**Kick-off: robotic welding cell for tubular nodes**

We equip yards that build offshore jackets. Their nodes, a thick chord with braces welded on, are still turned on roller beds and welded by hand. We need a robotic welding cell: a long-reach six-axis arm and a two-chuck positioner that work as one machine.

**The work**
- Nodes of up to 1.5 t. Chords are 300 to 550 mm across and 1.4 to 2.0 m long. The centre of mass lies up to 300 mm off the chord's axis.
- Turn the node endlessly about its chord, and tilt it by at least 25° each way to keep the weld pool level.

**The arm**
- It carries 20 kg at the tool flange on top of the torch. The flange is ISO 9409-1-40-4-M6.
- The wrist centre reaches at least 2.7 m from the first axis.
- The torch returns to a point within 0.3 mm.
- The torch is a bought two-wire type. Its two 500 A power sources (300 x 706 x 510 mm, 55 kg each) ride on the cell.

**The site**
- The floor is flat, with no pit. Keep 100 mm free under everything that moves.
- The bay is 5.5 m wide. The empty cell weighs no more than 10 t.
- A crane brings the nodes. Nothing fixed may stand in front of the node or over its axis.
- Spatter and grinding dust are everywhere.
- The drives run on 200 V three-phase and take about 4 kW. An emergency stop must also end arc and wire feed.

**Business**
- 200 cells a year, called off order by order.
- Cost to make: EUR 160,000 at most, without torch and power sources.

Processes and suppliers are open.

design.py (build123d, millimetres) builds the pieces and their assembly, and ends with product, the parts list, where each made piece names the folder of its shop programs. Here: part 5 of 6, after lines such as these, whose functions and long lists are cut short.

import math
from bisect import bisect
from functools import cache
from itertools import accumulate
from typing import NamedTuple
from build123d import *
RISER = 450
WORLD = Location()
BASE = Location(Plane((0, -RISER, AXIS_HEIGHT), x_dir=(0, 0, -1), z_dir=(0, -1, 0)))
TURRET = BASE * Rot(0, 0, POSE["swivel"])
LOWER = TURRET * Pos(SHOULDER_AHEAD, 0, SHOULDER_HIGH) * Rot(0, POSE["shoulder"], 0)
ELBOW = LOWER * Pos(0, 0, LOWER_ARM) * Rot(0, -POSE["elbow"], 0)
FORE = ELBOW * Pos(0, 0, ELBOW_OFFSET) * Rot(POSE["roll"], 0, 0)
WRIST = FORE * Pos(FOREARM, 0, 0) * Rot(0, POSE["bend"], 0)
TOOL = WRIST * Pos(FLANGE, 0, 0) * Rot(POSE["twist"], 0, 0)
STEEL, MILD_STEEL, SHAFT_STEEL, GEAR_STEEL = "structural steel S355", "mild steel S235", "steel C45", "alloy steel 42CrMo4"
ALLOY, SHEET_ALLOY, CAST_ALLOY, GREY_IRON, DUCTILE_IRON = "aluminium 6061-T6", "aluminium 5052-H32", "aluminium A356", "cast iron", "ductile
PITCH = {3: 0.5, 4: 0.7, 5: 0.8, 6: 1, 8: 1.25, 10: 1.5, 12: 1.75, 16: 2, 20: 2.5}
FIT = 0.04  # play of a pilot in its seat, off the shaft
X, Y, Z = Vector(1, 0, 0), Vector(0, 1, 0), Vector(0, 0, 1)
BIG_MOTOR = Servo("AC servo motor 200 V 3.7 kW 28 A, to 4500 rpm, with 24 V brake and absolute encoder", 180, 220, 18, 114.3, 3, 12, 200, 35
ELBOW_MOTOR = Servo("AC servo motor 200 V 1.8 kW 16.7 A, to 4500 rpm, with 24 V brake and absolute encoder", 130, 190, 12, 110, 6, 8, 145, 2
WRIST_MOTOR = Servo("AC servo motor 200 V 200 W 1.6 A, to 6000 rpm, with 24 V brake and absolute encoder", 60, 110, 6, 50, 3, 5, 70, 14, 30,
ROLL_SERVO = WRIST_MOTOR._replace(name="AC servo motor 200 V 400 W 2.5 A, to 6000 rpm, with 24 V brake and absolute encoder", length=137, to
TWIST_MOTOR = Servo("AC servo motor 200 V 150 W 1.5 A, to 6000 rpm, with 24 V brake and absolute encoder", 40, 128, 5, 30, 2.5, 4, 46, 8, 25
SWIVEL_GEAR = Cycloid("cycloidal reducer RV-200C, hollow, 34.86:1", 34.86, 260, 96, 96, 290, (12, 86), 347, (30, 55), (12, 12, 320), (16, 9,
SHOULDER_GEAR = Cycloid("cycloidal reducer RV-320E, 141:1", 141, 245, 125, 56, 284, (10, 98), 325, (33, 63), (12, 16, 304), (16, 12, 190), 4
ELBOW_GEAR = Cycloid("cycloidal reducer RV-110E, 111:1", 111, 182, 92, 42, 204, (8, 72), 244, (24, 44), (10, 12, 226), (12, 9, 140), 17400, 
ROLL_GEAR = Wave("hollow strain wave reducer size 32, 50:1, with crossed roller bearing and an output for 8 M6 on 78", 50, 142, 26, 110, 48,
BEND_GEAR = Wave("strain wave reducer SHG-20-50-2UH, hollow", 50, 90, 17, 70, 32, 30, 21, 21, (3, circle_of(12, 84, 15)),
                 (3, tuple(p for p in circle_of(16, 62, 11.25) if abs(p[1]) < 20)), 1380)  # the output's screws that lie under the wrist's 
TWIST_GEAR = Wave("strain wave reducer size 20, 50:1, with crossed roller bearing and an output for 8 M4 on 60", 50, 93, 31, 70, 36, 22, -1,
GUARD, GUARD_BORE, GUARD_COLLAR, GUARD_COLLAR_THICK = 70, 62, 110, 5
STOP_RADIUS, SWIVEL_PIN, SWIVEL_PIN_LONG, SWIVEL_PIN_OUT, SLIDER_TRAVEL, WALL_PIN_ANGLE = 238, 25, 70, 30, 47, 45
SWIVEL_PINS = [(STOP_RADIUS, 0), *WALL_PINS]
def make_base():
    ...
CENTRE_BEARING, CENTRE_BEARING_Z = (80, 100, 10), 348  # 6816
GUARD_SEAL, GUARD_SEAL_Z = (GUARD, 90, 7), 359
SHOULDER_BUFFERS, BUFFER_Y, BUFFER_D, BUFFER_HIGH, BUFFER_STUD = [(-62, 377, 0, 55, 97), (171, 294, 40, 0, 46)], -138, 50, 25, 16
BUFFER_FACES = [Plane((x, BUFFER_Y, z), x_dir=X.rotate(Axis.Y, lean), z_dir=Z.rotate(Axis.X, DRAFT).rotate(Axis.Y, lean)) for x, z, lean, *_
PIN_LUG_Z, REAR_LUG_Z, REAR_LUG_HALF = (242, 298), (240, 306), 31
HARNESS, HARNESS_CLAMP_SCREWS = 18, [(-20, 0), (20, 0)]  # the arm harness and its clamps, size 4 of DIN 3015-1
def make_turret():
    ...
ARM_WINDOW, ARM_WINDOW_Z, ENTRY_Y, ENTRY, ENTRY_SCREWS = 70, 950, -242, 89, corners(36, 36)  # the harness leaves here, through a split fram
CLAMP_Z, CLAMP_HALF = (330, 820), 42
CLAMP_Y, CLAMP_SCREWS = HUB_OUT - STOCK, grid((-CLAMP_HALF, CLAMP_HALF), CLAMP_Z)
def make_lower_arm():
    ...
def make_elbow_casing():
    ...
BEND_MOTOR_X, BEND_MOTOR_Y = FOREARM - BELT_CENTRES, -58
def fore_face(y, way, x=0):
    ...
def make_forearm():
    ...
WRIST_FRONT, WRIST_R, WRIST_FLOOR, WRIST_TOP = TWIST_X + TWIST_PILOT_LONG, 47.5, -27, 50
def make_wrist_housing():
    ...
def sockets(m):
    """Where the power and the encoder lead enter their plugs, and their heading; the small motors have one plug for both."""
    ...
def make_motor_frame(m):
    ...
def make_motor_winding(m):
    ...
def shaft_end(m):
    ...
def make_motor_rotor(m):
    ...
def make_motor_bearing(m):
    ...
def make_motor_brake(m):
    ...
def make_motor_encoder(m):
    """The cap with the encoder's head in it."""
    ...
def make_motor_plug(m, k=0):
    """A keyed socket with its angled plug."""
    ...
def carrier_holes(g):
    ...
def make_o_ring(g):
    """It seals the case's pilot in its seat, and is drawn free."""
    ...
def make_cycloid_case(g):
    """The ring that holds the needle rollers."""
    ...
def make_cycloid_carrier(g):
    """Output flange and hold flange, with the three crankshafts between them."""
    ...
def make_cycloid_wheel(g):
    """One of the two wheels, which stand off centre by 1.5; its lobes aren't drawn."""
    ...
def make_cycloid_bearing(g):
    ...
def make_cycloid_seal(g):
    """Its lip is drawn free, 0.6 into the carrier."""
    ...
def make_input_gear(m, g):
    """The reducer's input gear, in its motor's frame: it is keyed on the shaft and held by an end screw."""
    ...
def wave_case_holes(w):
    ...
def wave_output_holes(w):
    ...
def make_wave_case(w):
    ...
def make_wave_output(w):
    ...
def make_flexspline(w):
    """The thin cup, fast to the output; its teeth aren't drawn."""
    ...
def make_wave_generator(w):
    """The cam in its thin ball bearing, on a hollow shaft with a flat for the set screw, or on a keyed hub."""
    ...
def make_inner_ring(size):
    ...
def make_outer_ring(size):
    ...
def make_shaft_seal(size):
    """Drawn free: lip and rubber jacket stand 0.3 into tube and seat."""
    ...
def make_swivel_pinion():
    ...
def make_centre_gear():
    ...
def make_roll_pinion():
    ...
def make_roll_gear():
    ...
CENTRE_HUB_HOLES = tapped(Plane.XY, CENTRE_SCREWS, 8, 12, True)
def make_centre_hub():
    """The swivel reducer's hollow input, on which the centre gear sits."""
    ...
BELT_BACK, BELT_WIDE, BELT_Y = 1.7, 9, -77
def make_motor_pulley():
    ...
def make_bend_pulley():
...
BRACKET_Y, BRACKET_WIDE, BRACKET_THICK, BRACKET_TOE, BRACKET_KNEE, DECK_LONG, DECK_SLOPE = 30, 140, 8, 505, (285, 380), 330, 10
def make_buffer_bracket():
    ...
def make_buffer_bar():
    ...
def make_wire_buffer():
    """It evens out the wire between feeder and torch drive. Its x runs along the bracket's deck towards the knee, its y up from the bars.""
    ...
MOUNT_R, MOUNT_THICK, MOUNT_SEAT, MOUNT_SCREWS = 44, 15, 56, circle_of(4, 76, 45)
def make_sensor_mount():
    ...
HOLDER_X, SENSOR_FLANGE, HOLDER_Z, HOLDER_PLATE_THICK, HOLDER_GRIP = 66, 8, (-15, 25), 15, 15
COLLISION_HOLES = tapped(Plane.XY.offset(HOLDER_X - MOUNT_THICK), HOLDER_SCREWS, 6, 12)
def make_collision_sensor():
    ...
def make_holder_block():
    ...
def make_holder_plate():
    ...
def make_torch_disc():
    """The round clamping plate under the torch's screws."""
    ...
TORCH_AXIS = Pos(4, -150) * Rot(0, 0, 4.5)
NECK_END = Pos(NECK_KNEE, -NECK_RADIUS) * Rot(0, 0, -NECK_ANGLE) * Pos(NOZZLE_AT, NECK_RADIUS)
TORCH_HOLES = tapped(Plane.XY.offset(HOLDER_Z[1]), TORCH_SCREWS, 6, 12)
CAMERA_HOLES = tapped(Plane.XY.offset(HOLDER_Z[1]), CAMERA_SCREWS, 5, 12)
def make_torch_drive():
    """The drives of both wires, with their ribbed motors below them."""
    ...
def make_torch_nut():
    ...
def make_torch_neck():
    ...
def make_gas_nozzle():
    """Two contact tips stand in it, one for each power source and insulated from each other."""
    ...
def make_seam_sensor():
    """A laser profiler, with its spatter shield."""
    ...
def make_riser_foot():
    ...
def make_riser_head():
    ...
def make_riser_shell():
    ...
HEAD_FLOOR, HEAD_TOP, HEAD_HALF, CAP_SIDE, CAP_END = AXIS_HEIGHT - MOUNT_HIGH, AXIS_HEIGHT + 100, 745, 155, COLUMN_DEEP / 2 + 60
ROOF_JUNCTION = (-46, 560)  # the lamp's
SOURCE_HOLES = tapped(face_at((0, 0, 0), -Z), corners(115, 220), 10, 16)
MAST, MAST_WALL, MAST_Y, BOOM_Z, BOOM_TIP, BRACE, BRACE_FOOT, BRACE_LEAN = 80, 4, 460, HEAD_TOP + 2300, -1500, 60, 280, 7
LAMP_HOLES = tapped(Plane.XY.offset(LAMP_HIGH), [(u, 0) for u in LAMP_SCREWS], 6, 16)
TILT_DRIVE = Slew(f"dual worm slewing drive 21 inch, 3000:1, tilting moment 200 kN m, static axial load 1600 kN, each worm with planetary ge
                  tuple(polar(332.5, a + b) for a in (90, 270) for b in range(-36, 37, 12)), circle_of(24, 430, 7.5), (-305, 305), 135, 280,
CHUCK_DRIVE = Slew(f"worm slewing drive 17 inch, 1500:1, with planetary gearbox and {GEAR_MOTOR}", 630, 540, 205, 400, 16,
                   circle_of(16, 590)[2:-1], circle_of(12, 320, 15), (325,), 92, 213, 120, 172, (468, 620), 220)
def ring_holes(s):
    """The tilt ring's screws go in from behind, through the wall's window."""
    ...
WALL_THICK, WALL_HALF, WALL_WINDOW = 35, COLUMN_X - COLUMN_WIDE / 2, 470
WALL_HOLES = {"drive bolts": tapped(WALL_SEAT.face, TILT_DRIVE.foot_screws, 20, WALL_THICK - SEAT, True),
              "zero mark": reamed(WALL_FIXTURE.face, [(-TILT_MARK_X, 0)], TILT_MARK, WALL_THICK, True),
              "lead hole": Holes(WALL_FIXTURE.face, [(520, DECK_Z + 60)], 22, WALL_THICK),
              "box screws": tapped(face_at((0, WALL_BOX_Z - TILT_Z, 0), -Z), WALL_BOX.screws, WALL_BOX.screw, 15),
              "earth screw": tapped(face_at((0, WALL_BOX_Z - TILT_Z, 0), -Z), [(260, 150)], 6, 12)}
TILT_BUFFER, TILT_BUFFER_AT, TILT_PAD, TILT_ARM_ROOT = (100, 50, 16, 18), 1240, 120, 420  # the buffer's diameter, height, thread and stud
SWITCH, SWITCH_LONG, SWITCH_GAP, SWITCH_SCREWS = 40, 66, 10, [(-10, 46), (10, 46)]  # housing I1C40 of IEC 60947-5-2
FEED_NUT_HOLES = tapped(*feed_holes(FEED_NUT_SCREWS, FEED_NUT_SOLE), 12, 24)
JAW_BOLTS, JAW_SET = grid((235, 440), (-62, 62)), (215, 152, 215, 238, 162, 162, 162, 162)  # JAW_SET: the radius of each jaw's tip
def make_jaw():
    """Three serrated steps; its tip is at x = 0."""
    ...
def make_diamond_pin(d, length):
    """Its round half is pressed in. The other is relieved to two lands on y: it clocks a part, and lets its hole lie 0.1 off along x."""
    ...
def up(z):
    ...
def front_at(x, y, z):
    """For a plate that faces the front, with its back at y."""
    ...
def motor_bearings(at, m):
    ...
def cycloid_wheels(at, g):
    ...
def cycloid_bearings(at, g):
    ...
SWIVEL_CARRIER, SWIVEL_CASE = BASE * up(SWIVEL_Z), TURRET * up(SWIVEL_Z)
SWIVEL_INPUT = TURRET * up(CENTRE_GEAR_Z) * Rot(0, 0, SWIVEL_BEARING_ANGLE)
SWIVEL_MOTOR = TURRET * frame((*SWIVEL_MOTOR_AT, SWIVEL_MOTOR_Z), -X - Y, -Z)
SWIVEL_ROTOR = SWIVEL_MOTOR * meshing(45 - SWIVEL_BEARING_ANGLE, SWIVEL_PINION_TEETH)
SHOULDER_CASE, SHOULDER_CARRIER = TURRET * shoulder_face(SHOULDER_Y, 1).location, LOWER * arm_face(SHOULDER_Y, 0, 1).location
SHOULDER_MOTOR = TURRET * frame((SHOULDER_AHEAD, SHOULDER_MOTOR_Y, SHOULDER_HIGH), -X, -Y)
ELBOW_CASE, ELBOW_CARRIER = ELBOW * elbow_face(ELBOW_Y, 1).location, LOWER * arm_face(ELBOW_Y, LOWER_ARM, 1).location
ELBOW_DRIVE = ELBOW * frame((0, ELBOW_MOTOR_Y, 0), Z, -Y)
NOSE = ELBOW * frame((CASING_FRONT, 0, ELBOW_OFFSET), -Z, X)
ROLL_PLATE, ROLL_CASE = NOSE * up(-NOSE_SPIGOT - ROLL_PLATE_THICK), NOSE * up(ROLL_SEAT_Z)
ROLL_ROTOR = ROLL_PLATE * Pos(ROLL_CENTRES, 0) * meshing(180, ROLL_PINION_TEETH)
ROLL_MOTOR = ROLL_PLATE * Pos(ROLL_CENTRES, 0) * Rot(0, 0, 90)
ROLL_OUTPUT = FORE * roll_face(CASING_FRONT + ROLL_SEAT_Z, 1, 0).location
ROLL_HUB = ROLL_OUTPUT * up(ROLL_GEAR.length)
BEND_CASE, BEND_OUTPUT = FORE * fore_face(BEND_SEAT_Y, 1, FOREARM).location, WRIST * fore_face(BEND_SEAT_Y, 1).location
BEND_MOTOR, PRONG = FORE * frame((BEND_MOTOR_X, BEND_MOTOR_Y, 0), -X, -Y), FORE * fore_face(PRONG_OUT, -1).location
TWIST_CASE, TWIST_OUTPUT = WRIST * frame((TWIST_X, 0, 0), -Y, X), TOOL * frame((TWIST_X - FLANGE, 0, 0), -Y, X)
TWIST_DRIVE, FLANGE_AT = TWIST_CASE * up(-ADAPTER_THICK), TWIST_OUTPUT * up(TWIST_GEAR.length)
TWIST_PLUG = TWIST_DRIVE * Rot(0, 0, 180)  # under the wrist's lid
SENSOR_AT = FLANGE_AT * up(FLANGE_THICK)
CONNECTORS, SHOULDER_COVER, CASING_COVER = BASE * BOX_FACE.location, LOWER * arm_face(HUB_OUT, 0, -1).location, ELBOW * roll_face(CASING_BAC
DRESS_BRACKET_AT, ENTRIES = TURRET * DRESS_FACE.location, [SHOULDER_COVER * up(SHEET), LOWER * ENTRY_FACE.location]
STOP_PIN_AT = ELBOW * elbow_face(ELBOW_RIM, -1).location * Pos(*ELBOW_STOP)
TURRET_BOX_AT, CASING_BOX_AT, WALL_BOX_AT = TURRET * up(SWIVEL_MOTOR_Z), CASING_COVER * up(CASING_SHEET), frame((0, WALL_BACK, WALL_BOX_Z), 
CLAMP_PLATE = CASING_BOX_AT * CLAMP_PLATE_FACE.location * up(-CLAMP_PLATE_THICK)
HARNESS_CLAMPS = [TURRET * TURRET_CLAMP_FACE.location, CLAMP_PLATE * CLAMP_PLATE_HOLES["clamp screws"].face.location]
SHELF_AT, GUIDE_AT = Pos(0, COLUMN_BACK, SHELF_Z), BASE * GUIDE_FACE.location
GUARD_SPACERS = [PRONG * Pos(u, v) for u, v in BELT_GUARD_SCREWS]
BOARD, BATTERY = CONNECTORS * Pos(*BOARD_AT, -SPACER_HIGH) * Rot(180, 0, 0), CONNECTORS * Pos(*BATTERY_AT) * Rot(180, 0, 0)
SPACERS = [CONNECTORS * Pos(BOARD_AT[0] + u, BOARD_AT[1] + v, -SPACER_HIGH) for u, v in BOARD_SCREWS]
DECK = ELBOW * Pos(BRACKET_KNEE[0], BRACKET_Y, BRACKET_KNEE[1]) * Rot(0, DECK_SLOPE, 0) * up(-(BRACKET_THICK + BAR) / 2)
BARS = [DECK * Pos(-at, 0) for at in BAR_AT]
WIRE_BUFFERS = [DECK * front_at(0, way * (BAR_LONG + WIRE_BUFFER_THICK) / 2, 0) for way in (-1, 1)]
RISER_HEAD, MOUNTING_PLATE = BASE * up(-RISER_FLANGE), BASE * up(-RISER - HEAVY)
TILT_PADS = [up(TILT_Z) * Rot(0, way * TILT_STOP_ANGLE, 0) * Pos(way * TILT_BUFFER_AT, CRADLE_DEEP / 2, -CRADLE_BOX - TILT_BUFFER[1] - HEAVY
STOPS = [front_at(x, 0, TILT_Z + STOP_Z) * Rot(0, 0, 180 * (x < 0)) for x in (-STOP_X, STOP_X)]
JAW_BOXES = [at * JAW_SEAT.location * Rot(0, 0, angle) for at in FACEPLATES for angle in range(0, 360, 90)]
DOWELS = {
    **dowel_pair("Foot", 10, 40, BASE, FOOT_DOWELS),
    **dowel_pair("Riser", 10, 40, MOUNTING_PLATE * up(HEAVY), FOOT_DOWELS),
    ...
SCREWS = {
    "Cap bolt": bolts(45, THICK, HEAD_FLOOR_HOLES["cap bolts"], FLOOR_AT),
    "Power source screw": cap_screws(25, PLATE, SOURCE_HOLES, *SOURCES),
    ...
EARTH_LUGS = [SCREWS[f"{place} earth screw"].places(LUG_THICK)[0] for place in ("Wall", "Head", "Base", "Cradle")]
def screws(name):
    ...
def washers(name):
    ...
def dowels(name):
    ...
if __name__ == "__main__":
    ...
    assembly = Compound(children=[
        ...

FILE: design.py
        *[at * Pos(JAW_SET[k], 0) * make_jaw() for k, at in enumerate(JAW_BOXES)],  # Jaw
        BASE * up(-RISER) * make_riser_foot(),  # Riser foot-1
        RISER_HEAD * make_riser_head(),  # Riser head-1
        *[BASE * up(-RISER / 2) * Rot(0, 0, angle) * make_riser_shell() for angle in (0, 180)],  # Riser shell
        *dowels("Riser dowel"),  # Riser dowel
        *dowels("Riser diamond pin"),  # Riser diamond pin
        *dowels("Foot dowel"),  # Foot dowel
        *dowels("Foot diamond pin"),  # Foot diamond pin
        BASE * make_base(),  # Base-1
        GUIDE_AT * make_stop_guide(),  # Stop guide-1
        GUIDE_AT * make_stop_slider(),  # Stop slider-1
        *[TURRET * Pos(u, v, PIN_LUG_Z[0] - SWIVEL_PIN_OUT) * make_swivel_pin() for u, v in SWIVEL_PINS],  # Swivel pin
        SWIVEL_CARRIER * up(-GUARD_COLLAR_THICK) * make_guard_tube(),  # Guard tube-1
        CONNECTORS * make_connector_plate(),  # Connector plate-1
        *[CONNECTORS * Pos(u, v, SHEET) * make_socket() for u, v in SOCKETS],  # Socket
        *[at * make_spacer() for at in SPACERS],  # Spacer
        BOARD * make_battery_board(),  # Battery board-1
        BATTERY * make_battery(),  # Battery-1
        SWIVEL_CASE * make_cycloid_case(SWIVEL_GEAR),  # Swivel reducer case-1
        SWIVEL_CASE * make_cycloid_seal(SWIVEL_GEAR),  # Swivel reducer seal-1
        SWIVEL_CASE * make_o_ring(SWIVEL_GEAR),  # Swivel reducer O-ring-1
        *[at * make_cycloid_bearing(SWIVEL_GEAR) for at in cycloid_bearings(SWIVEL_CASE, SWIVEL_GEAR)],  # Swivel reducer bearing
        SWIVEL_CARRIER * make_cycloid_carrier(SWIVEL_GEAR),  # Swivel reducer carrier-1
        *[at * make_cycloid_wheel(SWIVEL_GEAR) for at in cycloid_wheels(SWIVEL_CARRIER, SWIVEL_GEAR)],  # Swivel reducer wheel
        SWIVEL_INPUT * make_centre_hub(),  # Swivel reducer input-1
        SWIVEL_INPUT * make_centre_gear(),  # Centre gear-1
        TURRET * up(CENTRE_BEARING_Z) * make_inner_ring(CENTRE_BEARING),  # Centre bearing inner ring-1
        TURRET * up(CENTRE_BEARING_Z) * make_outer_ring(CENTRE_BEARING),  # Centre bearing outer ring-1
        TURRET * up(GUARD_SEAL_Z) * make_shaft_seal(GUARD_SEAL),  # Guard seal-1
        TURRET * make_turret(),  # Turret-1
        SWIVEL_MOTOR * make_motor_frame(BIG_MOTOR),  # Swivel motor frame-1
        SWIVEL_MOTOR * make_motor_winding(BIG_MOTOR),  # Swivel motor winding-1
        SWIVEL_MOTOR * make_motor_brake(BIG_MOTOR),  # Swivel motor brake-1
        SWIVEL_MOTOR * make_motor_encoder(BIG_MOTOR),  # Swivel motor encoder-1
        SWIVEL_ROTOR * make_motor_rotor(BIG_MOTOR),  # Swivel motor rotor-1
        *[at * make_motor_bearing(BIG_MOTOR) for at in motor_bearings(SWIVEL_MOTOR, BIG_MOTOR)],  # Swivel motor bearing
        SWIVEL_MOTOR * make_motor_plug(BIG_MOTOR),  # Swivel motor plug-1
        SWIVEL_MOTOR * make_motor_plug(BIG_MOTOR, 1),  # Swivel motor encoder plug-1
        SWIVEL_ROTOR * make_swivel_pinion(),  # Swivel pinion-1
        Pos(*ROOF_JUNCTION, HEAD_TOP) * make_junction_box(),  # Junction box-1
        TURRET_BOX_AT * make_turret_box(),  # Turret box-1
        CASING_BOX_AT * make_casing_box(),  # Casing box-1
        *[at * make_earth_lug() for at in EARTH_LUGS],  # Earth lug
        DRESS_BRACKET_AT * make_dress_bracket(),  # Dress bracket-1
        DRESS_BRACKET_AT * make_dress_cap(),  # Dress cap-1
        *[DRESS_BRACKET_AT * Pos(u, v) * make_sleeve_grommet() for u, v in DRESS_EYES],  # Sleeve grommet
        CLAMP_PLATE * make_clamp_plate(),  # Clamp plate-1
        *[at * half * make_harness_clamp() for at in HARNESS_CLAMPS for half in (up(0), up(2 * HARNESS_CLAMP[2]) * Rot(0, 180, 0))],  # Harness clamp
        *[TURRET * face.location * make_buffer() for face in BUFFER_FACES],  # Shoulder buffer
        SHOULDER_CASE * make_cycloid_case(SHOULDER_GEAR),  # Shoulder reducer case-1
        SHOULDER_CASE * make_cycloid_seal(SHOULDER_GEAR),  # Shoulder reducer seal-1
        SHOULDER_CASE * make_o_ring(SHOULDER_GEAR),  # Shoulder reducer O-ring-1
        *[at * make_cycloid_bearing(SHOULDER_GEAR) for at in cycloid_bearings(SHOULDER_CASE, SHOULDER_GEAR)],  # Shoulder reducer bearing
        SHOULDER_CARRIER * make_cycloid_carrier(SHOULDER_GEAR),  # Shoulder reducer carrier-1
        *[at * make_cycloid_wheel(SHOULDER_GEAR) for at in cycloid_wheels(SHOULDER_CARRIER, SHOULDER_GEAR)],  # Shoulder reducer wheel
        SHOULDER_MOTOR * make_input_gear(BIG_MOTOR, SHOULDER_GEAR),  # Shoulder reducer input-1
        SHOULDER_MOTOR * make_motor_frame(BIG_MOTOR),  # Shoulder motor frame-1
        SHOULDER_MOTOR * make_motor_winding(BIG_MOTOR),  # Shoulder motor winding-1
        SHOULDER_MOTOR * make_motor_brake(BIG_MOTOR),  # Shoulder motor brake-1
        SHOULDER_MOTOR * make_motor_encoder(BIG_MOTOR),  # Shoulder motor encoder-1
        SHOULDER_MOTOR * make_motor_rotor(BIG_MOTOR),  # Shoulder motor rotor-1
        *[at * make_motor_bearing(BIG_MOTOR) for at in motor_bearings(SHOULDER_MOTOR, BIG_MOTOR)],  # Shoulder motor bearing
        SHOULDER_MOTOR * make_motor_plug(BIG_MOTOR),  # Shoulder motor plug-1
        SHOULDER_MOTOR * make_motor_plug(BIG_MOTOR, 1),  # Shoulder motor encoder plug-1
        LOWER * make_lower_arm(),  # Lower arm-1
        *dowels("Shoulder dowel"),  # Shoulder dowel
        *dowels("Elbow dowel"),  # Elbow dowel
        SHOULDER_COVER * make_shoulder_cover(),  # Shoulder cover-1
        *[at * Rot(0, 0, angle) * make_entry_frame() for at in ENTRIES for angle in (0, 180)],  # Entry frame
        *[at * make_entry_insert() for at in ENTRIES],  # Entry insert

        *[CASING_COVER * Pos(u, v) * make_casing_grommet() for u, v in CASING_GROMMETS],  # Casing grommet
        *[LOWER * Pos(0, CLAMP_Y, z) * Rot(0, 0, 180) * make_hose_clamp() for z in CLAMP_Z],  # Hose clamp
        ELBOW_CASE * make_cycloid_case(ELBOW_GEAR),  # Elbow reducer case-1
        ELBOW_CASE * make_cycloid_seal(ELBOW_GEAR),  # Elbow reducer seal-1
        ELBOW_CASE * make_o_ring(ELBOW_GEAR),  # Elbow reducer O-ring-1
        *[at * make_cycloid_bearing(ELBOW_GEAR) for at in cycloid_bearings(ELBOW_CASE, ELBOW_GEAR)],  # Elbow reducer bearing
        ELBOW_CARRIER * make_cycloid_carrier(ELBOW_GEAR),  # Elbow reducer carrier-1
        *[at * make_cycloid_wheel(ELBOW_GEAR) for at in cycloid_wheels(ELBOW_CARRIER, ELBOW_GEAR)],  # Elbow reducer wheel
        ELBOW_DRIVE * make_input_gear(ELBOW_MOTOR, ELBOW_GEAR),  # Elbow reducer input-1
        ELBOW_DRIVE * make_motor_frame(ELBOW_MOTOR),  # Elbow motor frame-1
        ELBOW_DRIVE * make_motor_winding(ELBOW_MOTOR),  # Elbow motor winding-1
        ELBOW_DRIVE * make_motor_brake(ELBOW_MOTOR),  # Elbow motor brake-1
        ELBOW_DRIVE * make_motor_encoder(ELBOW_MOTOR),  # Elbow motor encoder-1
        ELBOW_DRIVE * make_motor_rotor(ELBOW_MOTOR),  # Elbow motor rotor-1
        *[at * make_motor_bearing(ELBOW_MOTOR) for at in motor_bearings(ELBOW_DRIVE, ELBOW_MOTOR)],  # Elbow motor bearing
        ELBOW_DRIVE * make_motor_plug(ELBOW_MOTOR),  # Elbow motor plug-1
        ELBOW_DRIVE * make_motor_plug(ELBOW_MOTOR, 1),  # Elbow motor encoder plug-1
        ELBOW * make_elbow_casing(),  # Elbow casing-1
        CASING_COVER * make_casing_cover(),  # Casing cover-1
        STOP_PIN_AT * make_stop_pin(),  # Stop pin-1
        STOP_PIN_AT * make_stop_sleeve(),  # Stop sleeve-1
        NOSE * make_roll_housing(),  # Roll housing-1
        ROLL_PLATE * make_roll_motor_plate(),  # Roll motor plate-1
        *dowels("Roll plate dowel"),  # Roll plate dowel
        *dowels("Roll plate diamond pin"),  # Roll plate diamond pin
        ROLL_PLATE * make_roll_guard(),  # Roll guard-1
        ROLL_HUB * up(ROLL_WEB - ROLL_SEAL[2]) * make_shaft_seal(ROLL_SEAL),  # Roll seal-1
        ROLL_MOTOR * make_motor_frame(ROLL_SERVO),  # Roll motor frame-1
        ROLL_MOTOR * make_motor_winding(ROLL_SERVO),  # Roll motor winding-1
        ROLL_MOTOR * make_motor_brake(ROLL_SERVO),  # Roll motor brake-1
        ROLL_MOTOR * make_motor_encoder(ROLL_SERVO),  # Roll motor encoder-1
        ROLL_ROTOR * make_motor_rotor(ROLL_SERVO),  # Roll motor rotor-1
        *[at * make_motor_bearing(ROLL_SERVO) for at in motor_bearings(ROLL_MOTOR, ROLL_SERVO)],  # Roll motor bearing
        ROLL_MOTOR * make_motor_plug(ROLL_SERVO),  # Roll motor plug-1
        ROLL_ROTOR * make_roll_pinion(),  # Roll pinion-1
        ROLL_CASE * make_roll_gear(),  # Roll gear-1
        ROLL_CASE * make_wave_case(ROLL_GEAR),  # Roll reducer case-1
        ROLL_CASE * make_wave_generator(ROLL_GEAR),  # Roll reducer wave generator-1
        ROLL_OUTPUT * make_wave_output(ROLL_GEAR),  # Roll reducer output-1
        ROLL_OUTPUT * make_flexspline(ROLL_GEAR),  # Roll reducer flexspline-1
        ROLL_HUB * make_roll_shaft(),  # Roll shaft-1
        NOSE * up(NOSE_LONG - NOSE_BEARING[2]) * make_inner_ring(NOSE_BEARING),  # Nose bearing inner ring-1
        NOSE * up(NOSE_LONG - NOSE_BEARING[2]) * make_outer_ring(NOSE_BEARING),  # Nose bearing outer ring-1
        FORE * make_forearm(),  # Forearm-1
        BEND_MOTOR * make_bend_motor_plate(),  # Bend motor plate-1
        BEND_MOTOR * Pos(*BEND_CABLE_HOLE[:2]) * make_small_grommet(),  # Small grommet-1
        BEND_MOTOR * make_motor_frame(WRIST_MOTOR),  # Bend motor frame-1
        BEND_MOTOR * make_motor_winding(WRIST_MOTOR),  # Bend motor winding-1
        BEND_MOTOR * make_motor_brake(WRIST_MOTOR),  # Bend motor brake-1
        BEND_MOTOR * make_motor_encoder(WRIST_MOTOR),  # Bend motor encoder-1
        BEND_MOTOR * make_motor_rotor(WRIST_MOTOR),  # Bend motor rotor-1
        *[at * make_motor_bearing(WRIST_MOTOR) for at in motor_bearings(BEND_MOTOR, WRIST_MOTOR)],  # Bend motor bearing
        BEND_MOTOR * make_motor_plug(WRIST_MOTOR),  # Bend motor plug-1
        BEND_MOTOR * make_motor_pulley(),  # Motor pulley-1
        BEND_CASE * make_bend_pulley(),  # Bend pulley-1
        FORE * fore_face(BELT_Y, -1, BEND_MOTOR_X).location * make_belt(),  # Belt-1
        *[at * make_guard_spacer() for at in GUARD_SPACERS],  # Guard spacer
        PRONG * up(BELT_GUARD_Z) * make_belt_guard(),  # Belt guard-1
        PRONG * make_belt_cover(),  # Belt cover-1
        BEND_CASE * make_wave_case(BEND_GEAR),  # Bend reducer case-1
        BEND_CASE * make_wave_generator(BEND_GEAR),  # Bend reducer wave generator-1
        BEND_OUTPUT * make_wave_output(BEND_GEAR),  # Bend reducer output-1
        BEND_OUTPUT * make_flexspline(BEND_GEAR),  # Bend reducer flexspline-1
        BEND_OUTPUT * make_bend_guard(),  # Bend guard-1
        WRIST * make_wrist_housing(),  # Wrist housing-1
        WRIST * fore_face(WRIST_TOP, 1).location * make_wrist_cover(),  # Wrist cover-1
        TWIST_DRIVE * make_twist_adapter(),  # Twist adapter-1
        TWIST_DRIVE * make_motor_frame(TWIST_MOTOR),  # Twist motor frame-1
        TWIST_DRIVE * make_motor_winding(TWIST_MOTOR),  # Twist motor winding-1
        TWIST_DRIVE * make_motor_brake(TWIST_MOTOR),  # Twist motor brake-1
        TWIST_DRIVE * make_motor_encoder(TWIST_MOTOR),  # Twist motor encoder-1
        TWIST_DRIVE * make_motor_rotor(TWIST_MOTOR),  # Twist motor rotor-1
        *[at * make_motor_bearing(TWIST_MOTOR) for at in motor_bearings(TWIST_DRIVE, TWIST_MOTOR)],  # Twist motor bearing
        TWIST_PLUG * make_motor_plug(TWIST_MOTOR),  # Twist motor plug-1
        TWIST_CASE * make_wave_case(TWIST_GEAR),  # Twist reducer case-1
        TWIST_CASE * make_wave_generator(TWIST_GEAR),  # Twist reducer wave generator-1
        TWIST_OUTPUT * make_wave_output(TWIST_GEAR),  # Twist reducer output-1
        TWIST_OUTPUT * make_flexspline(TWIST_GEAR),  # Twist reducer flexspline-1
        FLANGE_AT * make_tool_flange(),  # Tool flange-1
        ELBOW * front_at(0, BRACKET_Y, 0) * make_buffer_bracket(),  # Buffer bracket-1
        *[at * make_buffer_bar() for at in BARS],  # Buffer bar
        *[at * make_wire_buffer() for at in WIRE_BUFFERS],  # Wire buffer
        *dowels("Flange dowel"),  # Flange dowel
        *dowels("Mount dowel"),  # Mount dowel
        *dowels("Sensor dowel"),  # Sensor dowel
        *dowels("Sensor diamond pin"),  # Sensor diamond pin
        *dowels("Block dowel"),  # Block dowel
        *dowels("Block diamond pin"),  # Block diamond pin
        *dowels("Torch dowel"),  # Torch dowel
        *dowels("Torch diamond pin"),  # Torch diamond pin
        *dowels("Camera dowel"),  # Camera dowel
        *dowels("Camera diamond pin"),  # Camera diamond pin
        SENSOR_AT * make_sensor_mount(),  # Sensor mount-1
        SENSOR_AT * up(MOUNT_THICK) * make_collision_sensor(),  # Collision sensor-1
        TOOL * make_holder_block(),  # Holder block-1
        TOOL * up(HOLDER_Z[1]) * make_holder_plate(),  # Holder plate-1
        TOOL * up(HOLDER_Z[1] + HOLDER_PLATE_THICK) * make_torch_disc(),  # Torch disc-1
        TOOL * make_torch_drive(),  # Torch drive-1
        TOOL * TORCH_AXIS * make_torch_nut(),  # Torch nut-1
        TOOL * TORCH_AXIS * make_torch_neck(),  # Torch neck-1
        TOOL * TORCH_AXIS * NECK_END * make_gas_nozzle(),  # Gas nozzle-1
        TOOL * make_seam_sensor(),  # Seam sensor-1
        *screws("Cap bolt"),  # Cap bolt
        *washers("Cap bolt"),  # Cap bolt washer
        *screws("Power source screw"),  # Power source screw
        *screws("Lamp screw"),  # Lamp screw
        *screws("Roof junction screw"),  # Roof junction screw
        *screws("Wall earth screw"),  # Wall earth screw
        *screws("Head earth screw"),  # Head earth screw
        *screws("Base earth screw"),  # Base earth screw
        *screws("Cradle earth screw"),  # Cradle earth screw
        *screws("Tilt drive screw"),  # Tilt drive screw
        *screws("Wall box screw"),  # Wall box screw
        *screws("Supply box bolt"),  # Supply box bolt
        *washers("Supply box bolt"),  # Supply box bolt washer
        *screws("Cradle screw"),  # Cradle screw
        *screws("Tilt switch screw"),  # Tilt switch screw
        *screws("Round cover screw"),  # Round cover screw
        *screws("Stop block bolt"),  # Stop block bolt
        *washers("Stop block bolt"),  # Stop block bolt washer
        *screws("Stop screw"),  # Stop screw
        *screws("Rail screw"),  # Rail screw
        *screws("Carriage screw"),  # Carriage screw
        *screws("Feed bearing screw"),  # Feed bearing screw
        *screws("Feed nut screw"),  # Feed nut screw
        *screws("Chuck drive bolt"),  # Chuck drive bolt
        *screws("Brush screw"),  # Brush screw
        *screws("Faceplate screw"),  # Faceplate screw
        *screws("Jaw box screw"),  # Jaw box screw
        *screws("Riser bolt"),  # Riser bolt
        *washers("Riser bolt"),  # Riser bolt washer
        *screws("Foot bolt"),  # Foot bolt
        *washers("Foot bolt"),  # Foot bolt washer
        *screws("Centre gear screw"),  # Centre gear screw
        *screws("Swivel case screw"),  # Swivel case screw
        *screws("Swivel carrier screw"),  # Swivel carrier screw
        *screws("Swivel pinion screw"),  # Swivel pinion screw
        *screws("Swivel motor screw"),  # Swivel motor screw
        *screws("Swivel grease plug"),  # Swivel grease plug
        *screws("Connector plate screw"),  # Connector plate screw
        *screws("Spacer screw"),  # Spacer screw
        *screws("Board screw"),  # Board screw
        *screws("Battery screw"),  # Battery screw
        *screws("Socket screw"),  # Socket screw
        *screws("Stop guide screw"),  # Stop guide screw
        *screws("Turret box screw"),  # Turret box screw
        *screws("Dress bracket screw"),  # Dress bracket screw
        *screws("Dress cap screw"),  # Dress cap screw
        *screws("Entry screw"),  # Entry screw
        *screws("Clamp plate screw"),  # Clamp plate screw
        *screws("Harness clamp screw"),  # Harness clamp screw
        *screws("Shoulder case screw"),  # Shoulder case screw
        *screws("Shoulder carrier screw"),  # Shoulder carrier screw
        *washers("Shoulder carrier screw"),  # Shoulder carrier screw washer
        *screws("Shoulder input screw"),  # Shoulder input screw
        *screws("Shoulder motor screw"),  # Shoulder motor screw
        *screws("Shoulder grease plug"),  # Shoulder grease plug
        *screws("Shoulder cover screw"),  # Shoulder cover screw
        *screws("Hose clamp screw"),  # Hose clamp screw
        *screws("Elbow case screw"),  # Elbow case screw
        *screws("Stop pin screw"),  # Stop pin screw
        *screws("Elbow carrier screw"),  # Elbow carrier screw
        *washers("Elbow carrier screw"),  # Elbow carrier screw washer
        *screws("Elbow input screw"),  # Elbow input screw
        *screws("Elbow motor screw"),  # Elbow motor screw
        *screws("Elbow grease plug"),  # Elbow grease plug
        *screws("Casing cover screw"),  # Casing cover screw
        *screws("Casing box screw"),  # Casing box screw
        *screws("Roll grease plug"),  # Roll grease plug
        *screws("Roll gear screw"),  # Roll gear screw
        *screws("Roll case screw"),  # Roll case screw
        *screws("Roll pinion screw"),  # Roll pinion screw
        *screws("Roll motor screw"),  # Roll motor screw
        *screws("Roll plate screw"),  # Roll plate screw
        *screws("Roll shaft screw"),  # Roll shaft screw
        *screws("Nose screw"),  # Nose screw
        *screws("Forearm screw"),  # Forearm screw
        *screws("Bend case screw"),  # Bend case screw
        *screws("Bend output screw"),  # Bend output screw
        *screws("Bend pulley screw"),  # Bend pulley screw
        *screws("Motor pulley screw"),  # Motor pulley screw
        *screws("Bend motor screw"),  # Bend motor screw
        *screws("Bend plate screw"),  # Bend plate screw
        *screws("Belt guard screw"),  # Belt guard screw
        *screws("Belt cover screw"),  # Belt cover screw
        *screws("Twist adapter screw"),  # Twist adapter screw
        *screws("Twist motor screw"),  # Twist motor screw
        *screws("Twist input screw"),  # Twist input screw
        *screws("Twist case screw"),  # Twist case screw
        *screws("Wrist cover screw"),  # Wrist cover screw
        *screws("Flange screw"),  # Flange screw
        *screws("Bracket screw"),  # Bracket screw
        *screws("Bar screw"),  # Bar screw
        *screws("Left buffer screw"),  # Left buffer screw
        *screws("Right buffer screw"),  # Right buffer screw
        *screws("Sensor mount screw"),  # Sensor mount screw
        *screws("Collision sensor screw"),  # Collision sensor screw
        *screws("Holder screw"),  # Holder screw
        *screws("Holder plate screw"),  # Holder plate screw
        *screws("Torch screw"),  # Torch screw
        *screws("Seam sensor screw"),  # Seam sensor screw
    ])

    # ------------------------------------------------------------ pieces
    BLUE, WHITE, GREY, BLACK, RED = "#16409c paint", "white paint", "grey paint", "#17181a paint", "#c0202a paint"
    pieces, count = {}, {}

    def made(material, finish, names):
        for name, copies in names.items():
            pieces[name], count[name] = {"folder": name.lower().replace(" ", "_"), "material": material, "finish": finish}, copies

    def bought(name, title, grams, finish, copies=1, holes=None, material="steel", threads=()):
        pieces[name], count[name] = {"bought": title, "grams": round(grams, 1), "finish": finish, "material": material, "threads": holes.threads() if holes else list(threads)}, copies

    def standard(name, title, copies=1):
        pieces[name], count[name] = {"bought": title}, copies

    def thread(male, d, pitch, z0, z1):
        return [{"male": male, "d": d, "pitch": pitch, "from": [0, 0, z0], "to": [0, 0, z1]}]

    def motor(name, m):
        for part, share, finish, material in (("frame", 0.24, BLACK, "aluminium"), ("winding", 0.28, "copper", "copper"), ("brake", 0.17, "steel", "steel"), ("encoder", 0.02, BLACK, "aluminium")):
            bought(f"{name} {part}", m.name, share * m.grams, finish, material=material)
        bought(f"{name} rotor", m.name, 0.19 * m.grams, "steel", holes=shaft_end(m))
        bought(f"{name} bearing", m.name, 0.015 * m.grams, "steel", 2)
        for part in ("plug", "encoder plug")[:len(sockets(m))]:
            bought(f"{name} {part}", m.name, 0.002 * m.grams, "aluminium" if m.size > 100 else "black plastic", material="aluminium")

    def reducer(name, g, parts):
        """parts: (name, shape, copies, tapped holes); they share the catalogue's mass by their volumes."""
        density = min(g.grams / sum(shape.volume * copies for _, shape, copies, _ in parts), 0.00785)
        for part, shape, copies, holes in parts:
            bought(f"{name} {part}", g.name, shape.volume * density, "steel", copies, holes)

    def cycloid(name, g, input_gear, input_holes=None):
        reducer(name, g, [("case", make_cycloid_case(g), 1, None), ("wheel", make_cycloid_wheel(g), 2, None), ("bearing", make_cycloid_bearing(g), 2, None),
                          ("carrier", make_cycloid_carrier(g), 1, carrier_holes(g)), ("input", input_gear, 1, input_holes)])
        for part, shape in (("seal", make_cycloid_seal(g)), ("O-ring", make_o_ring(g))):
            bought(f"{name} {part}", g.name, shape.volume * 0.0013, "black rubber", material="rubber NBR")

    def wave(name, w):
        reducer(name, w, [("case", make_wave_case(w), 1, wave_case_holes(w)), ("output", make_wave_output(w), 1, wave_output_holes(w)),
                          ("flexspline", make_flexspline(w), 1, None), ("wave generator", make_wave_generator(w), 1, None)])

    def slew(name, s, copies, finish):
        worms = copies * len(s.worms)
        bought(f"{name} housing", s.name, 0.265 * s.flange ** 2, finish, copies, material="cast iron")
        bought(f"{name} ring", s.name, 0.4 * s.ring ** 2, "steel", copies, ring_holes(s) if ring_holes(s).kind == "tap" else None)
        bought(f"{name} worm", s.name, 30000, "steel", worms)
        bought(f"{name} gearbox", s.name, 24000, "aluminium", worms)
        bought(f"{name} motor", s.name, 14000, BLACK, worms)

    made(STEEL, BLUE, {"Column foot": 2, "Column face": 4, "Column side": 4, "Column cap": 2, "Cap rib": 2, "Portal wall": 1, "Wall deck": 2, "Wall rib": 2, "Head floor": 1, "Head wall": 2, "Head end": 2, "Head gusset": 4,
                       "Head cheek": 2, "Head roof": 1, "Mast collar": 1, "Mast brace": 2, "Cradle front": 1, "Cradle back": 2, "Cradle hub": 1, "Cradle web": 2, "Bar lug": 2, "Cross bar": 1, "Round cover": 1,
                       "Stop block": 2, "Left saddle": 1, "Saddle": 1, "Drive plate": 2, "Arm deck": 4, "Arm slant": 2, "Head side": 2, "Lifting lug": 2, "Riser foot": 1, "Riser head": 1,
                       "Tilt stop arm": 2, "Tilt stop pad": 2, "Switch bracket": 1})
    made(MILD_STEEL, BLUE, {"Hood nose": 2, "Riser shell": 2, "Connector plate": 1, "Shoulder cover": 1, "Casing cover": 1})
    made(STEEL, GREY, {"Shelf": 1, "Shelf bracket": 2})
    made(STEEL, WHITE, {"Mast": 1, "Boom": 1})
    made(STEEL, "steel", {"Mounting plate": 1, "Rail seat": 4, "Feed seat": 2, "Faceplate": 2, "Guard tube": 1, "Roll guard": 1})
    made(STEEL, "zinc steel", {"Dress bracket": 1, "Dress cap": 1, "Clamp plate": 1})
    made(MILD_STEEL, "zinc steel", {"Hose clamp": 2})
    made(SHEET_ALLOY, WHITE, {"Name plate": 2})
    made(SHEET_ALLOY, "aluminium", {"Buffer bracket": 1, "Belt guard": 1})
    made(GREY_IRON, BLUE, {"Base": 1})
    made(DUCTILE_IRON, BLUE, {"Turret": 1})
    made(CAST_ALLOY, BLUE, dict.fromkeys(("Lower arm", "Elbow casing", "Forearm", "Wrist housing", "Belt cover", "Wrist cover"), 1))
    made(ALLOY, BLUE, {"Roll housing": 1})
    made(ALLOY, "aluminium", {"Roll motor plate": 1, "Bend motor plate": 1, "Twist adapter": 1, "Motor pulley": 1, "Bend pulley": 1, "Buffer bar": 2, "Sensor mount": 1, "Holder block": 1, "Holder plate": 1,
                              "Torch disc": 1, "Bend guard": 1})
    made(GEAR_STEEL, "steel", dict.fromkeys(("Swivel pinion", "Centre gear", "Roll pinion", "Roll gear"), 1))
    made(SHAFT_STEEL, "steel", {"Roll shaft": 1, "Tool flange": 1, "Stop pin": 1, "Swivel pin": len(SWIVEL_PINS), "Stop slider": 1, "Stop guide": 1})
    made("FR4", "green plastic", {"Battery board": 1})
    for name, m in {"Swivel": BIG_MOTOR, "Shoulder": BIG_MOTOR, "Elbow": ELBOW_MOTOR, "Roll": ROLL_SERVO, "Bend": WRIST_MOTOR, "Twist": TWIST_MOTOR}.items():
        motor(f"{name} motor", m)
    cycloid("Swivel reducer", SWIVEL_GEAR, make_centre_hub(), CENTRE_HUB_HOLES)
    cycloid("Shoulder reducer", SHOULDER_GEAR, make_input_gear(BIG_MOTOR, SHOULDER_GEAR))
    cycloid("Elbow reducer", ELBOW_GEAR, make_input_gear(ELBOW_MOTOR, ELBOW_GEAR))
    wave("Roll reducer", ROLL_GEAR)
    wave("Bend reducer", BEND_GEAR)
    wave("Twist reducer", TWIST_GEAR)
    slew("Tilt drive", TILT_DRIVE, 1, BLUE)
    slew("Chuck drive", CHUCK_DRIVE, 2, "#a8622c paint")
    bought("Chuck drive adapter", CHUCK_DRIVE.name, 16000, BLUE, 2)
    for name, grams, finish, material in (("Brush foot", 100, "brown plastic", "phenolic laminate"), ("Brush holder", 2900, "brass", "brass"), ("Brush", 380, "copper", "copper")):
        bought(name, "spring-loaded welding return brush 500 A", grams, finish, 2, material=material)
    bought("Jaw box", "faceplate jaw box 265 with self-locking screw", 36000, "blackened steel", 8)
    bought("Jaw", "faceplate jaw box 265 with self-locking screw", 5200, "steel", 8)
    bought("Rail", "roller guide size 45, 1370 long, with two flanged carriages", 13600, "steel", 4)
    bought("Carriage", "roller guide size 45, 1370 long, with two flanged carriages", 3260, "steel", 8)
    FEED = "self-locking lead screw unit Tr40x7 with thrust bearing, planetary gearbox 20:1 and 200 V 750 W servo motor with brake and battery-less multi-turn absolute encoder"
    for name, grams, finish, holes, material in (("Feed screw", 6800, "steel", None, "steel"), ("Feed nut", 4600, "brass", FEED_NUT_HOLES, "bronze"), ("Feed bearing", 5000, "blackened steel", None, "steel"),
                                                 ("Feed motor", 7500, BLACK, None, "steel")):
        bought(name, FEED, grams, finish, 2, holes, material)
    for name, title, grams in (("Centre bearing", "ball bearing 6816 80x100x10", 150), ("Nose bearing", "sealed ball bearing 6922-2RS 110x150x20", 890)):
        for ring in ("inner", "outer"):
            bought(f"{name} {ring} ring", title, grams / 2, "steel")
    bought("Guard seal", "radial shaft seal 70x90x7 NBR", 25, "black rubber", material="rubber NBR")
    bought("Roll seal", "radial shaft seal 32x45x7 NBR", 7, "black rubber", material="rubber NBR")
    bought("Guard spacer", "spacer sleeve 6 x 3.2 x 16", 0.9, "aluminium", 2, material="aluminium")
    bought("Belt", "toothed belt HTD 560-5M-9", 18, "black rubber", material="rubber CR")
    bought("Casing grommet", f"rubber grommet {GROMMET_HOLE} for a wall of {CASING_SHEET}", 5, "black rubber", 2, material="rubber EPDM")
    for name, hole, wall, grams, copies in (("Small grommet", BEND_CABLE_HOLE[2], BEND_PLATE_THICK, 1, 1), ("Sleeve grommet", DRESS_EYE, DRESS_BRACKET_THICK, 8, 2),
                                            ("Wall grommet", WALL_HOLES["lead hole"].d, WALL_THICK, 16, 1)):
        bought(name, f"slit rubber grommet {hole} for a wall of {wall}", grams, "black rubber", copies, material="rubber EPDM")
    SPLIT_ENTRY = f"two-part cable entry frame {ENTRY} x {ENTRY} with a slit insert for {HARNESS}, strain relief to EN 62444"
    bought("Entry frame", SPLIT_ENTRY, 50, "black plastic", 4, material="PA6-GF30")
    bought("Entry insert", SPLIT_ENTRY, 24, "black rubber", 2, material="rubber EPDM")
    bought("Harness clamp", f"two-part cable clamp DIN 3015-1 size 4, rubber lined for {HARNESS}", 25, "black plastic", 4, material="PP")
    bought("Tilt buffer", "rubber buffer 100x50 with M16 stud, 63 kN", 750, "black rubber", 2, material="rubber NR", threads=thread(True, TILT_BUFFER[2], PITCH[TILT_BUFFER[2]], 0, -TILT_BUFFER[3]))
    bought("Tilt switch", "inductive safety switch 24 V 30 mA with two outputs, on while steel stands 4 to 20 before it", 220, "yellow plastic", material="PBT-GF30")
    bought("Tube plug", "rubber plug for round tube 88.9 x 5", 50, "black rubber", 2, material="rubber EPDM")
    bought("Stop sleeve", "rubber tube 43 x 64, cut to 32", 70, "black rubber", material="rubber NBR")
    bought("Shoulder buffer", "rubber buffer 50x25 with M10 stud", 95, "black rubber", 2, material="rubber NR", threads=thread(True, 10, PITCH[10], 0, -BUFFER_STUD))
    bought("Socket", "keyed modular panel socket size 24 B, 400 V, with 70 A, 16 A and signal contacts", 320, "aluminium", 2, material="aluminium")
    bought("Spacer", "hexagon spacer M3x8", 1.2, "brass", 4, SPACER_HOLE, "brass")
    bought("Battery", "lithium encoder battery 3.6 V 5 Ah with protection and plug", 55, "black plastic", holes=BATTERY_HOLES, material="ABS")
    bought("Junction box", "lamp junction box with keyed plugs, 250 V 16 A", 160, "black plastic", material="PA6-GF30")
    for name, box, finish in (("Turret box", TURRET_BOX, BLACK), ("Casing box", CASING_BOX, BLACK), ("Wall box", WALL_BOX, GREY), ("Supply box", SUPPLY_BOX, GREY)):
        bought(name, box.name, box.grams, finish, holes=CASING_BOX_HOLES if box is CASING_BOX else None, material="aluminium")
    bought("Earth lug", "angled cable lug M6, 10 mm2", 5, "nickel", 4, material="copper")
    bought("Wire buffer", "welding wire buffer", 700, RED, 2, material="PA6-GF30")
    bought("Collision sensor", "torch collision sensor 24 V with two opening contacts", 650, "aluminium", holes=COLLISION_HOLES, material="aluminium")
    bought("Seam sensor", "laser seam sensor 24 V 6 W", 380, "aluminium", holes=CAMERA_HOLES, material="aluminium")
    TORCH = "water-cooled tandem push-pull robot torch 2 x 500 A"
    bought("Torch drive", TORCH, 1300, "dark grey plastic", holes=TORCH_HOLES, material="PA6-GF30")
    bought("Torch nut", TORCH, 200, "brass", material="brass")
    bought("Torch neck", TORCH, 500, "blackened steel")
    bought("Gas nozzle", TORCH, 120, "nickel", material="copper")
    bought("Power source", "MIG welding power source 500 A for tandem use, with wire feeder and cooler", 55000, RED, 2, SOURCE_HOLES)
    bought("Lamp housing", "LED high-bay lamp 230 V 200 W", 5000, BLACK, holes=LAMP_HOLES, material="aluminium")
    bought("Lamp lens", "LED high-bay lamp 230 V 200 W", 600, "white plastic", material="PC")
    standard("Stop nut", "ISO4032 M16", 2)
    for name, (d, length, places, diamond) in DOWELS.items():
        if diamond:
            bought(name, f"hardened and ground diamond dowel pin {d} x {length}, shank p6, {d - FIT:g} over its lands", make_diamond_pin(d, length).volume * 0.00785, "steel", len(places))
        else:
            standard(name, f"ISO2338 {d}x{length}", len(places))
    for name, s in SCREWS.items():
        standard(name, f"{s.standard} M{s.holes.d}x{s.length}", len(s.places()))
        if s.washers:
            standard(f"{name} washer", f"ISO7089 M{s.holes.d}", count[name])

    def copies(*names):
        """A piece's name stands for all its copies; a name that ends in a space for all pieces that begin so."""
        whole = [n for name in names for n in ([p for p in pieces if p.startswith(name) and p not in SCREWS] if name.endswith(" ") else [name])]
        return [c for n in whole for c in ([f"{n}-{k + 1}" for k in range(count[n])] if n in count else [n])]

    def share(name, k, of=2):
        """The k-th of equal shares of a piece's copies."""
        every = copies(name)
        return every[k * len(every) // of:(k + 1) * len(every) // of]

    def pins(*names):
        """The dowels and diamond pins of those joints."""
        return copies(*(pin for name in names for pin in DOWELS if pin.startswith(f"{name} ")))

    def way(at, direction=Z):
        return [round(v, 6) for v in (at * Pos(direction)).position - at.position]

    def point(at, *p):
        return [round(v, 3) for v in (at * Pos(*p)).position]

    # ------------------------------------------------------------ order of assembly
    # Every screw and set screw goes in with medium threadlocker, which also seals the motor screws and the plugs that reach a grease room
    # Liquid gasket seals the motors' flanges, the reducers' carrier faces, the guard tube's collar and all covers
    def put(names, direction=None, travel=150, at=WORLD, **words):
        names = copies(names) if isinstance(names, str) else names
        return [{"put": names, **({"from": way(at, direction), "travel": travel} if direction else {}), **words}]

    def drive_in(*names, k=0, of=1, singly=False, sunk=0):
        steps = []
        for name in names:
            s = SCREWS[name]
            for part in [f"{name} washer"] * s.washers + [name]:
                for lot in [[c] for c in share(part, k, of)] if singly else [share(part, k, of)]:
                    steps += put(lot, Z, s.length + sunk + 2, s.places()[k * count[name] // of])
        return steps

    def group(name, steps, direction, travel, at=WORLD):
        return [{"group": name, "steps": steps}, *put([f"@{name}"], direction, travel, at)]

    def without(names, *less):
        return [c for c in names if c not in copies(*less)]

    def column(k):
        faces, sides = share("Column face", k), share("Column side", k)
        return put(share("Column foot", k), Z) + put(sides, Z) + put(faces[:1], -Y) + put(faces[1:], Y) + put(share("Column cap", k), Z) + put(share("Cap rib", k), -Y)

    SADDLE_NAMES = ("Left saddle-1", "Saddle-1")

    def side_head(k):
        """A head is built aside, and its carriages are run onto the rails' outer ends; its feed unit follows."""
        out, one = X * (2 * k - 1), lambda name: share(name, k)
        weldment = (put([SADDLE_NAMES[k]]) + put([f"Arm deck-{k + 1}"], -Y) + put(one("Arm slant"), Z) + put(one("Drive plate"), Z) + put(one("Head side"), Z) + put([f"Arm deck-{k + 3}"], Z)
                    + put(one("Hood nose"), -Y, 200) + put(one("Lifting lug"), Z))
        steps = weldment + put(one("Carriage"), Y, 20) + drive_in("Carriage screw", k=k, of=2)
        steps += put([c for c in copies("Chuck drive ") if c.endswith(f"-{k + 1}") and "bolt" not in c], -out, 30) + drive_in("Chuck drive bolt", k=k, of=2)
        steps += put(one("Brush foot") + one("Brush holder") + one("Brush"), -out, 30) + drive_in("Brush screw", k=k, of=2)
        steps += put(one("Faceplate"), -out, 60) + drive_in("Faceplate screw", k=k, of=2, singly=True)
        for jaw in range(4 * k + 1, 4 * k + 5):
            steps += put([f"Jaw box-{jaw}", f"Jaw-{jaw}"], -out, 100)
        feed = put([f"Feed {part}-{k + 1}" for part in ("screw", "nut", "bearing", "motor")], out, 750) + drive_in("Feed bearing screw", "Feed nut screw", k=k, of=2)
        return group(f"head {k + 1}", steps + drive_in("Jaw box screw", k=k, of=2, singly=True), out, 1500) + feed

    def unit(name):
        return [c for c in copies(f"{name} ") if "bought" in pieces[c.rsplit("-", 1)[0]] and "grams" in pieces[c.rsplit("-", 1)[0]]]

    def geared_motor(joint, at):
        steps = put(unit(f"{joint} motor")) + put(f"{joint} reducer input", Z, 60, at) + drive_in(f"{joint} input screw")
        return drive_in(f"{joint} grease plug") + group(f"{joint} motor", steps, -Z, 90, at) + drive_in(f"{joint} motor screw")

    portal = column(0) + column(1) + put("Portal wall", -Y) + put("Wall deck", Y, 750) + put("Wall rib", Y, 650) + put("Shelf bracket", Y) + put("Shelf", Z, 60)
    del portal[0]["from"], portal[0]["travel"]
    portal += put("Tilt stop arm", -Y) + put("Tilt stop pad", -Y) + put("Switch bracket", -Y)
    portal += group("head", put("Head floor") + put("Head wall", Z) + put("Head end", Z, 340) + put("Head gusset", Z, 340) + put("Head cheek", -Y) + put("Mounting plate", -Y) + put("Head roof", Z)
                    + put("Mast", Z) + put("Mast brace", Y) + put("Mast collar", Z, 750) + put("Boom", Z), Z, 100) + drive_in("Cap bolt", singly=True)
    portal += put("Name plate", -Y) + put("Power source", Y, 750) + drive_in("Power source screw") + put(copies("Lamp housing", "Lamp lens"), -Z, 120) + put("Lamp screw", Z, MAST + 30)
    portal += put("Supply box", Z, 200) + drive_in("Supply box bolt") + put("Wall box", Y, 50) + drive_in("Wall box screw", sunk=WALL_BOX.high)
    portal += put("Junction box", Z, 50) + drive_in("Roof junction screw") + put(["Earth lug-1"], Y, 20) + drive_in("Wall earth screw") + put(["Earth lug-2"], -Y, 20) + drive_in("Head earth screw")
    portal += [step for k, at in enumerate(TILT_PADS) for step in put(share("Tilt buffer", k), Z, 25, at)]
    portal += put("Tilt switch", Z, 20) + drive_in("Tilt switch screw", sunk=SWITCH) + put("Wall grommet", -Y, 45)
    positioner = put(unit("Tilt drive"), -Y) + drive_in("Tilt drive screw") + put("Cradle dowel", -Y, 40)
    cradle = put("Cradle hub") + put(["Cradle back-1"], -X) + put(["Cradle back-2"], X) + put("Cradle web", -Y) + put("Cradle front", -Y) + put(copies("Rail seat", "Feed seat"), -Y) + put("Bar lug", Z) + put("Cross bar", X, 2100)
    cradle += put("Rail", -Y, 20) + drive_in("Rail screw") + put(["Earth lug-4"], -Y, 20) + drive_in("Cradle earth screw")
    cradle += put(["Tube plug-1"], -X, 25) + put(["Tube plug-2"], X, 25)
    for k in (0, 1):
        cradle += put(share("Stop block", k), -Y) + put(share("Stop nut", k), X, 20, STOPS[k]) + drive_in("Stop screw", k=k, of=2)
    positioner += group("cradle", cradle + drive_in("Stop block bolt"), -Y, 200) + drive_in("Cradle screw", sunk=TILT_DRIVE.high) + put("Round cover", -Y) + drive_in("Round cover screw") + side_head(0) + side_head(1)

    riser = put(pins("Riser"), -Y, 30) + group("riser", put("Riser foot") + put(["Riser shell-1"], Z, 50, BASE) + put(["Riser shell-2"], Z, 50, BASE) + put("Riser head", Z, 50, BASE), -Y, 100)
    riser += drive_in("Riser bolt", singly=True) + put(pins("Foot"), -Y, 30)
    base = put("Base") + put("Stop slider", Z, 20, BASE) + put("Stop guide", Z, 55, BASE) + drive_in("Stop guide screw")
    swivel = put(unit("Swivel reducer")) + put("Centre gear", Z, 40, BASE) + drive_in("Centre gear screw") + put(copies("Centre bearing "), Z, 15, BASE)
    swivel += group("turret", put("Turret") + put("Guard seal", -Z, 140, BASE) + put("Swivel pin", -Z, 45, BASE), Z, 140, BASE) + drive_in("Swivel case screw") + put("Guard tube", -Z, 180, BASE) + group("base", base, -Z, 60, BASE) + drive_in("Swivel carrier screw")
    plate = put("Connector plate") + put("Socket", Z, 30, CONNECTORS) + drive_in("Socket screw") + put("Spacer", -Z, 10, CONNECTORS) + drive_in("Spacer screw")
    plate += put("Battery board", -Z, 20, CONNECTORS) + drive_in("Board screw") + put("Battery", -Z, 20, CONNECTORS) + drive_in("Battery screw")
    arm = group("swivel", swivel, -Y, 100) + drive_in("Foot bolt", singly=True) + drive_in("Swivel grease plug") + group("connectors", plate, Z, 70, CONNECTORS) + drive_in("Connector plate screw")
    arm += put(["Earth lug-3"], Z, 20, BASE) + drive_in("Base earth screw")
    arm += put("Turret box", -X, 120, TURRET) + drive_in("Turret box screw", sunk=TURRET_BOX.high)
    arm += group("swivel motor", put(unit("Swivel motor")) + put("Swivel pinion", Z, 60, SWIVEL_MOTOR) + drive_in("Swivel pinion screw"), Z, 80, BASE) + drive_in("Swivel motor screw")
    arm += [step for k, face in enumerate(BUFFER_FACES) for step in put(share("Shoulder buffer", k), face.z_dir, 20, TURRET)]
    # The shoulder's dowel is pressed on the bench, with the carrier's hold flange on the anvil, so that the main bearings take none of the force
    shoulder = put(without(unit("Shoulder reducer"), "Shoulder reducer input")) + put("Shoulder dowel", -Y, 25, TURRET)
    arm += group("shoulder reducer", shoulder, -Y, 130, TURRET) + drive_in("Shoulder case screw") + geared_motor("Shoulder", SHOULDER_MOTOR)
    arm += put("Lower arm", -Y, 60, TURRET) + drive_in("Shoulder carrier screw") + put("Shoulder cover", -Y, 30, TURRET) + drive_in("Shoulder cover screw")
    casing = put("Elbow casing") + put(without(unit("Elbow reducer"), "Elbow reducer input"), -Y, 100, ELBOW) + drive_in("Elbow case screw") + put("Stop pin", -Y, 50, ELBOW)
    casing += drive_in("Stop pin screw") + put("Stop sleeve", -Y, 50, ELBOW) + put("Elbow dowel", -Y, 20, ELBOW)
    arm += group("casing", casing, Y, 60, ELBOW) + drive_in("Elbow carrier screw") + geared_motor("Elbow", ELBOW_DRIVE)
    roll = put(unit("Roll reducer")) + put("Roll gear", -Z, 30, NOSE) + drive_in("Roll gear screw") + put("Roll housing", -Z, 150, NOSE) + drive_in("Roll case screw") + put(pins("Roll plate"), -Z, 12, NOSE)
    roll += drive_in("Roll grease plug", k=0, of=2) + drive_in("Roll grease plug", k=1, of=2)
    roll += group("roll motor", put(unit("Roll motor")) + put("Roll pinion", Z, 30, NOSE) + drive_in("Roll pinion screw") + put("Roll motor plate", Z, 40, NOSE) + drive_in("Roll motor screw")
                  + put("Roll guard", -Z, 125, NOSE), -Z, 125, NOSE)
    roll += drive_in("Roll plate screw") + group("roll shaft", put("Roll shaft") + put(copies("Nose bearing "), -Z, 65, NOSE) + put("Roll seal", Z, 70, NOSE), Z, 70, NOSE) + drive_in("Roll shaft screw")
    arm += group("roll", roll, Z, 170, NOSE) + drive_in("Nose screw") + put("Forearm", X, 30, FORE) + drive_in("Forearm screw", singly=True)
    arm += put(unit("Bend reducer"), Y, 50, FORE) + drive_in("Bend case screw") + put("Bend pulley", -Y, 20, FORE) + drive_in("Bend pulley screw") + group("wrist", put("Wrist housing") + put("Bend guard", -Y, 10, FORE), Y, 65, FORE) + drive_in("Bend output screw")
    bend = put(unit("Bend motor")) + put("Bend motor plate", Z, 40, BEND_MOTOR) + drive_in("Bend motor screw") + put("Motor pulley", Z, 20, BEND_MOTOR) + drive_in("Motor pulley screw")
    bend += put("Small grommet", Z, 15, BEND_MOTOR)
    arm += group("bend motor", bend, -Y, 130, FORE) + put("Belt", in_place="wound")  # an endless belt, laid over both pulleys while the motor is slid forward
    arm += drive_in("Bend plate screw") + put("Guard spacer", -Y, 20, FORE) + put("Belt guard", -Y, 10, FORE) + drive_in("Belt guard screw") + put("Belt cover", -Y, 30, FORE) + drive_in("Belt cover screw", sunk=COVER_HIGH)
    twist = put(unit("Twist reducer")) + put("Twist adapter", -Z, 20, TWIST_CASE) + drive_in("Twist adapter screw") + put(unit("Twist motor"), -Z, 35, TWIST_CASE) + drive_in("Twist motor screw", "Twist input screw")
    # The flange's dowel is pressed on the bench, with the flange's back on a ring anvil that clears its spigot
    flange = put("Tool flange") + put("Flange dowel", X, 10, TOOL)
    arm += group("twist", twist, X, 170, WRIST) + drive_in("Twist case screw") + put("Wrist cover", Y, 20, WRIST) + drive_in("Wrist cover screw") + group("flange", flange, X, 20, TOOL) + drive_in("Flange screw")
    arm += put("Casing cover", -X, 20, ELBOW) + drive_in("Casing cover screw") + put("Casing grommet", -X, 10, ELBOW) + put("Casing box", -X, 20, ELBOW) + drive_in("Casing box screw", sunk=CASING_BOX.high)
    arm += put("Clamp plate", -Y, 20, ELBOW) + drive_in("Clamp plate screw")
    for k, (entry, clamp) in enumerate(zip(ENTRIES, HARNESS_CLAMPS)):
        frames, halves = share("Entry frame", k), share("Harness clamp", k)
        arm += put(frames[:1], Y, 30, entry) + put(share("Entry insert", k), -Y, 30, entry) + put(frames[1:], -Y, 30, entry) + drive_in("Entry screw", k=k, of=2)
        arm += put(halves[:1], Z, 20, clamp) + put(halves[1:], Z, 20, clamp) + drive_in("Harness clamp screw", k=k, of=2)

    dress = group("bracket", put("Buffer bracket") + put("Buffer bar", -Z, 20, DECK) + drive_in("Bar screw"), Z, 50, ELBOW) + drive_in("Bracket screw")
    dress += put(["Wire buffer-1"], -Y, 30, ELBOW) + put(["Wire buffer-2"], Y, 30, ELBOW) + drive_in("Left buffer screw", "Right buffer screw") + put("Hose clamp", -Y, 50, LOWER) + drive_in("Hose clamp screw")
    dress += put("Dress bracket", Z, 30, DRESS_BRACKET_AT) + drive_in("Dress bracket screw")
    dress += put("Sleeve grommet", -Y, 40, DRESS_BRACKET_AT) + put("Dress cap", -Y, 40, DRESS_BRACKET_AT) + drive_in("Dress cap screw")
    dress += put("Sensor mount", X, 20, TOOL) + drive_in("Sensor mount screw") + put("Mount dowel", X, 10, TOOL) + put("Collision sensor", X, 20, TOOL)
    dress += drive_in("Collision sensor screw") + put(pins("Sensor"), X, 10, TOOL) + put("Holder block", X, 20, TOOL) + drive_in("Holder screw", singly=True)
    dress += put(pins("Block"), Z, 10, TOOL) + put("Holder plate", Z, 20, TOOL) + drive_in("Holder plate screw") + put(pins("Torch", "Camera"), -Z, 10, TOOL)
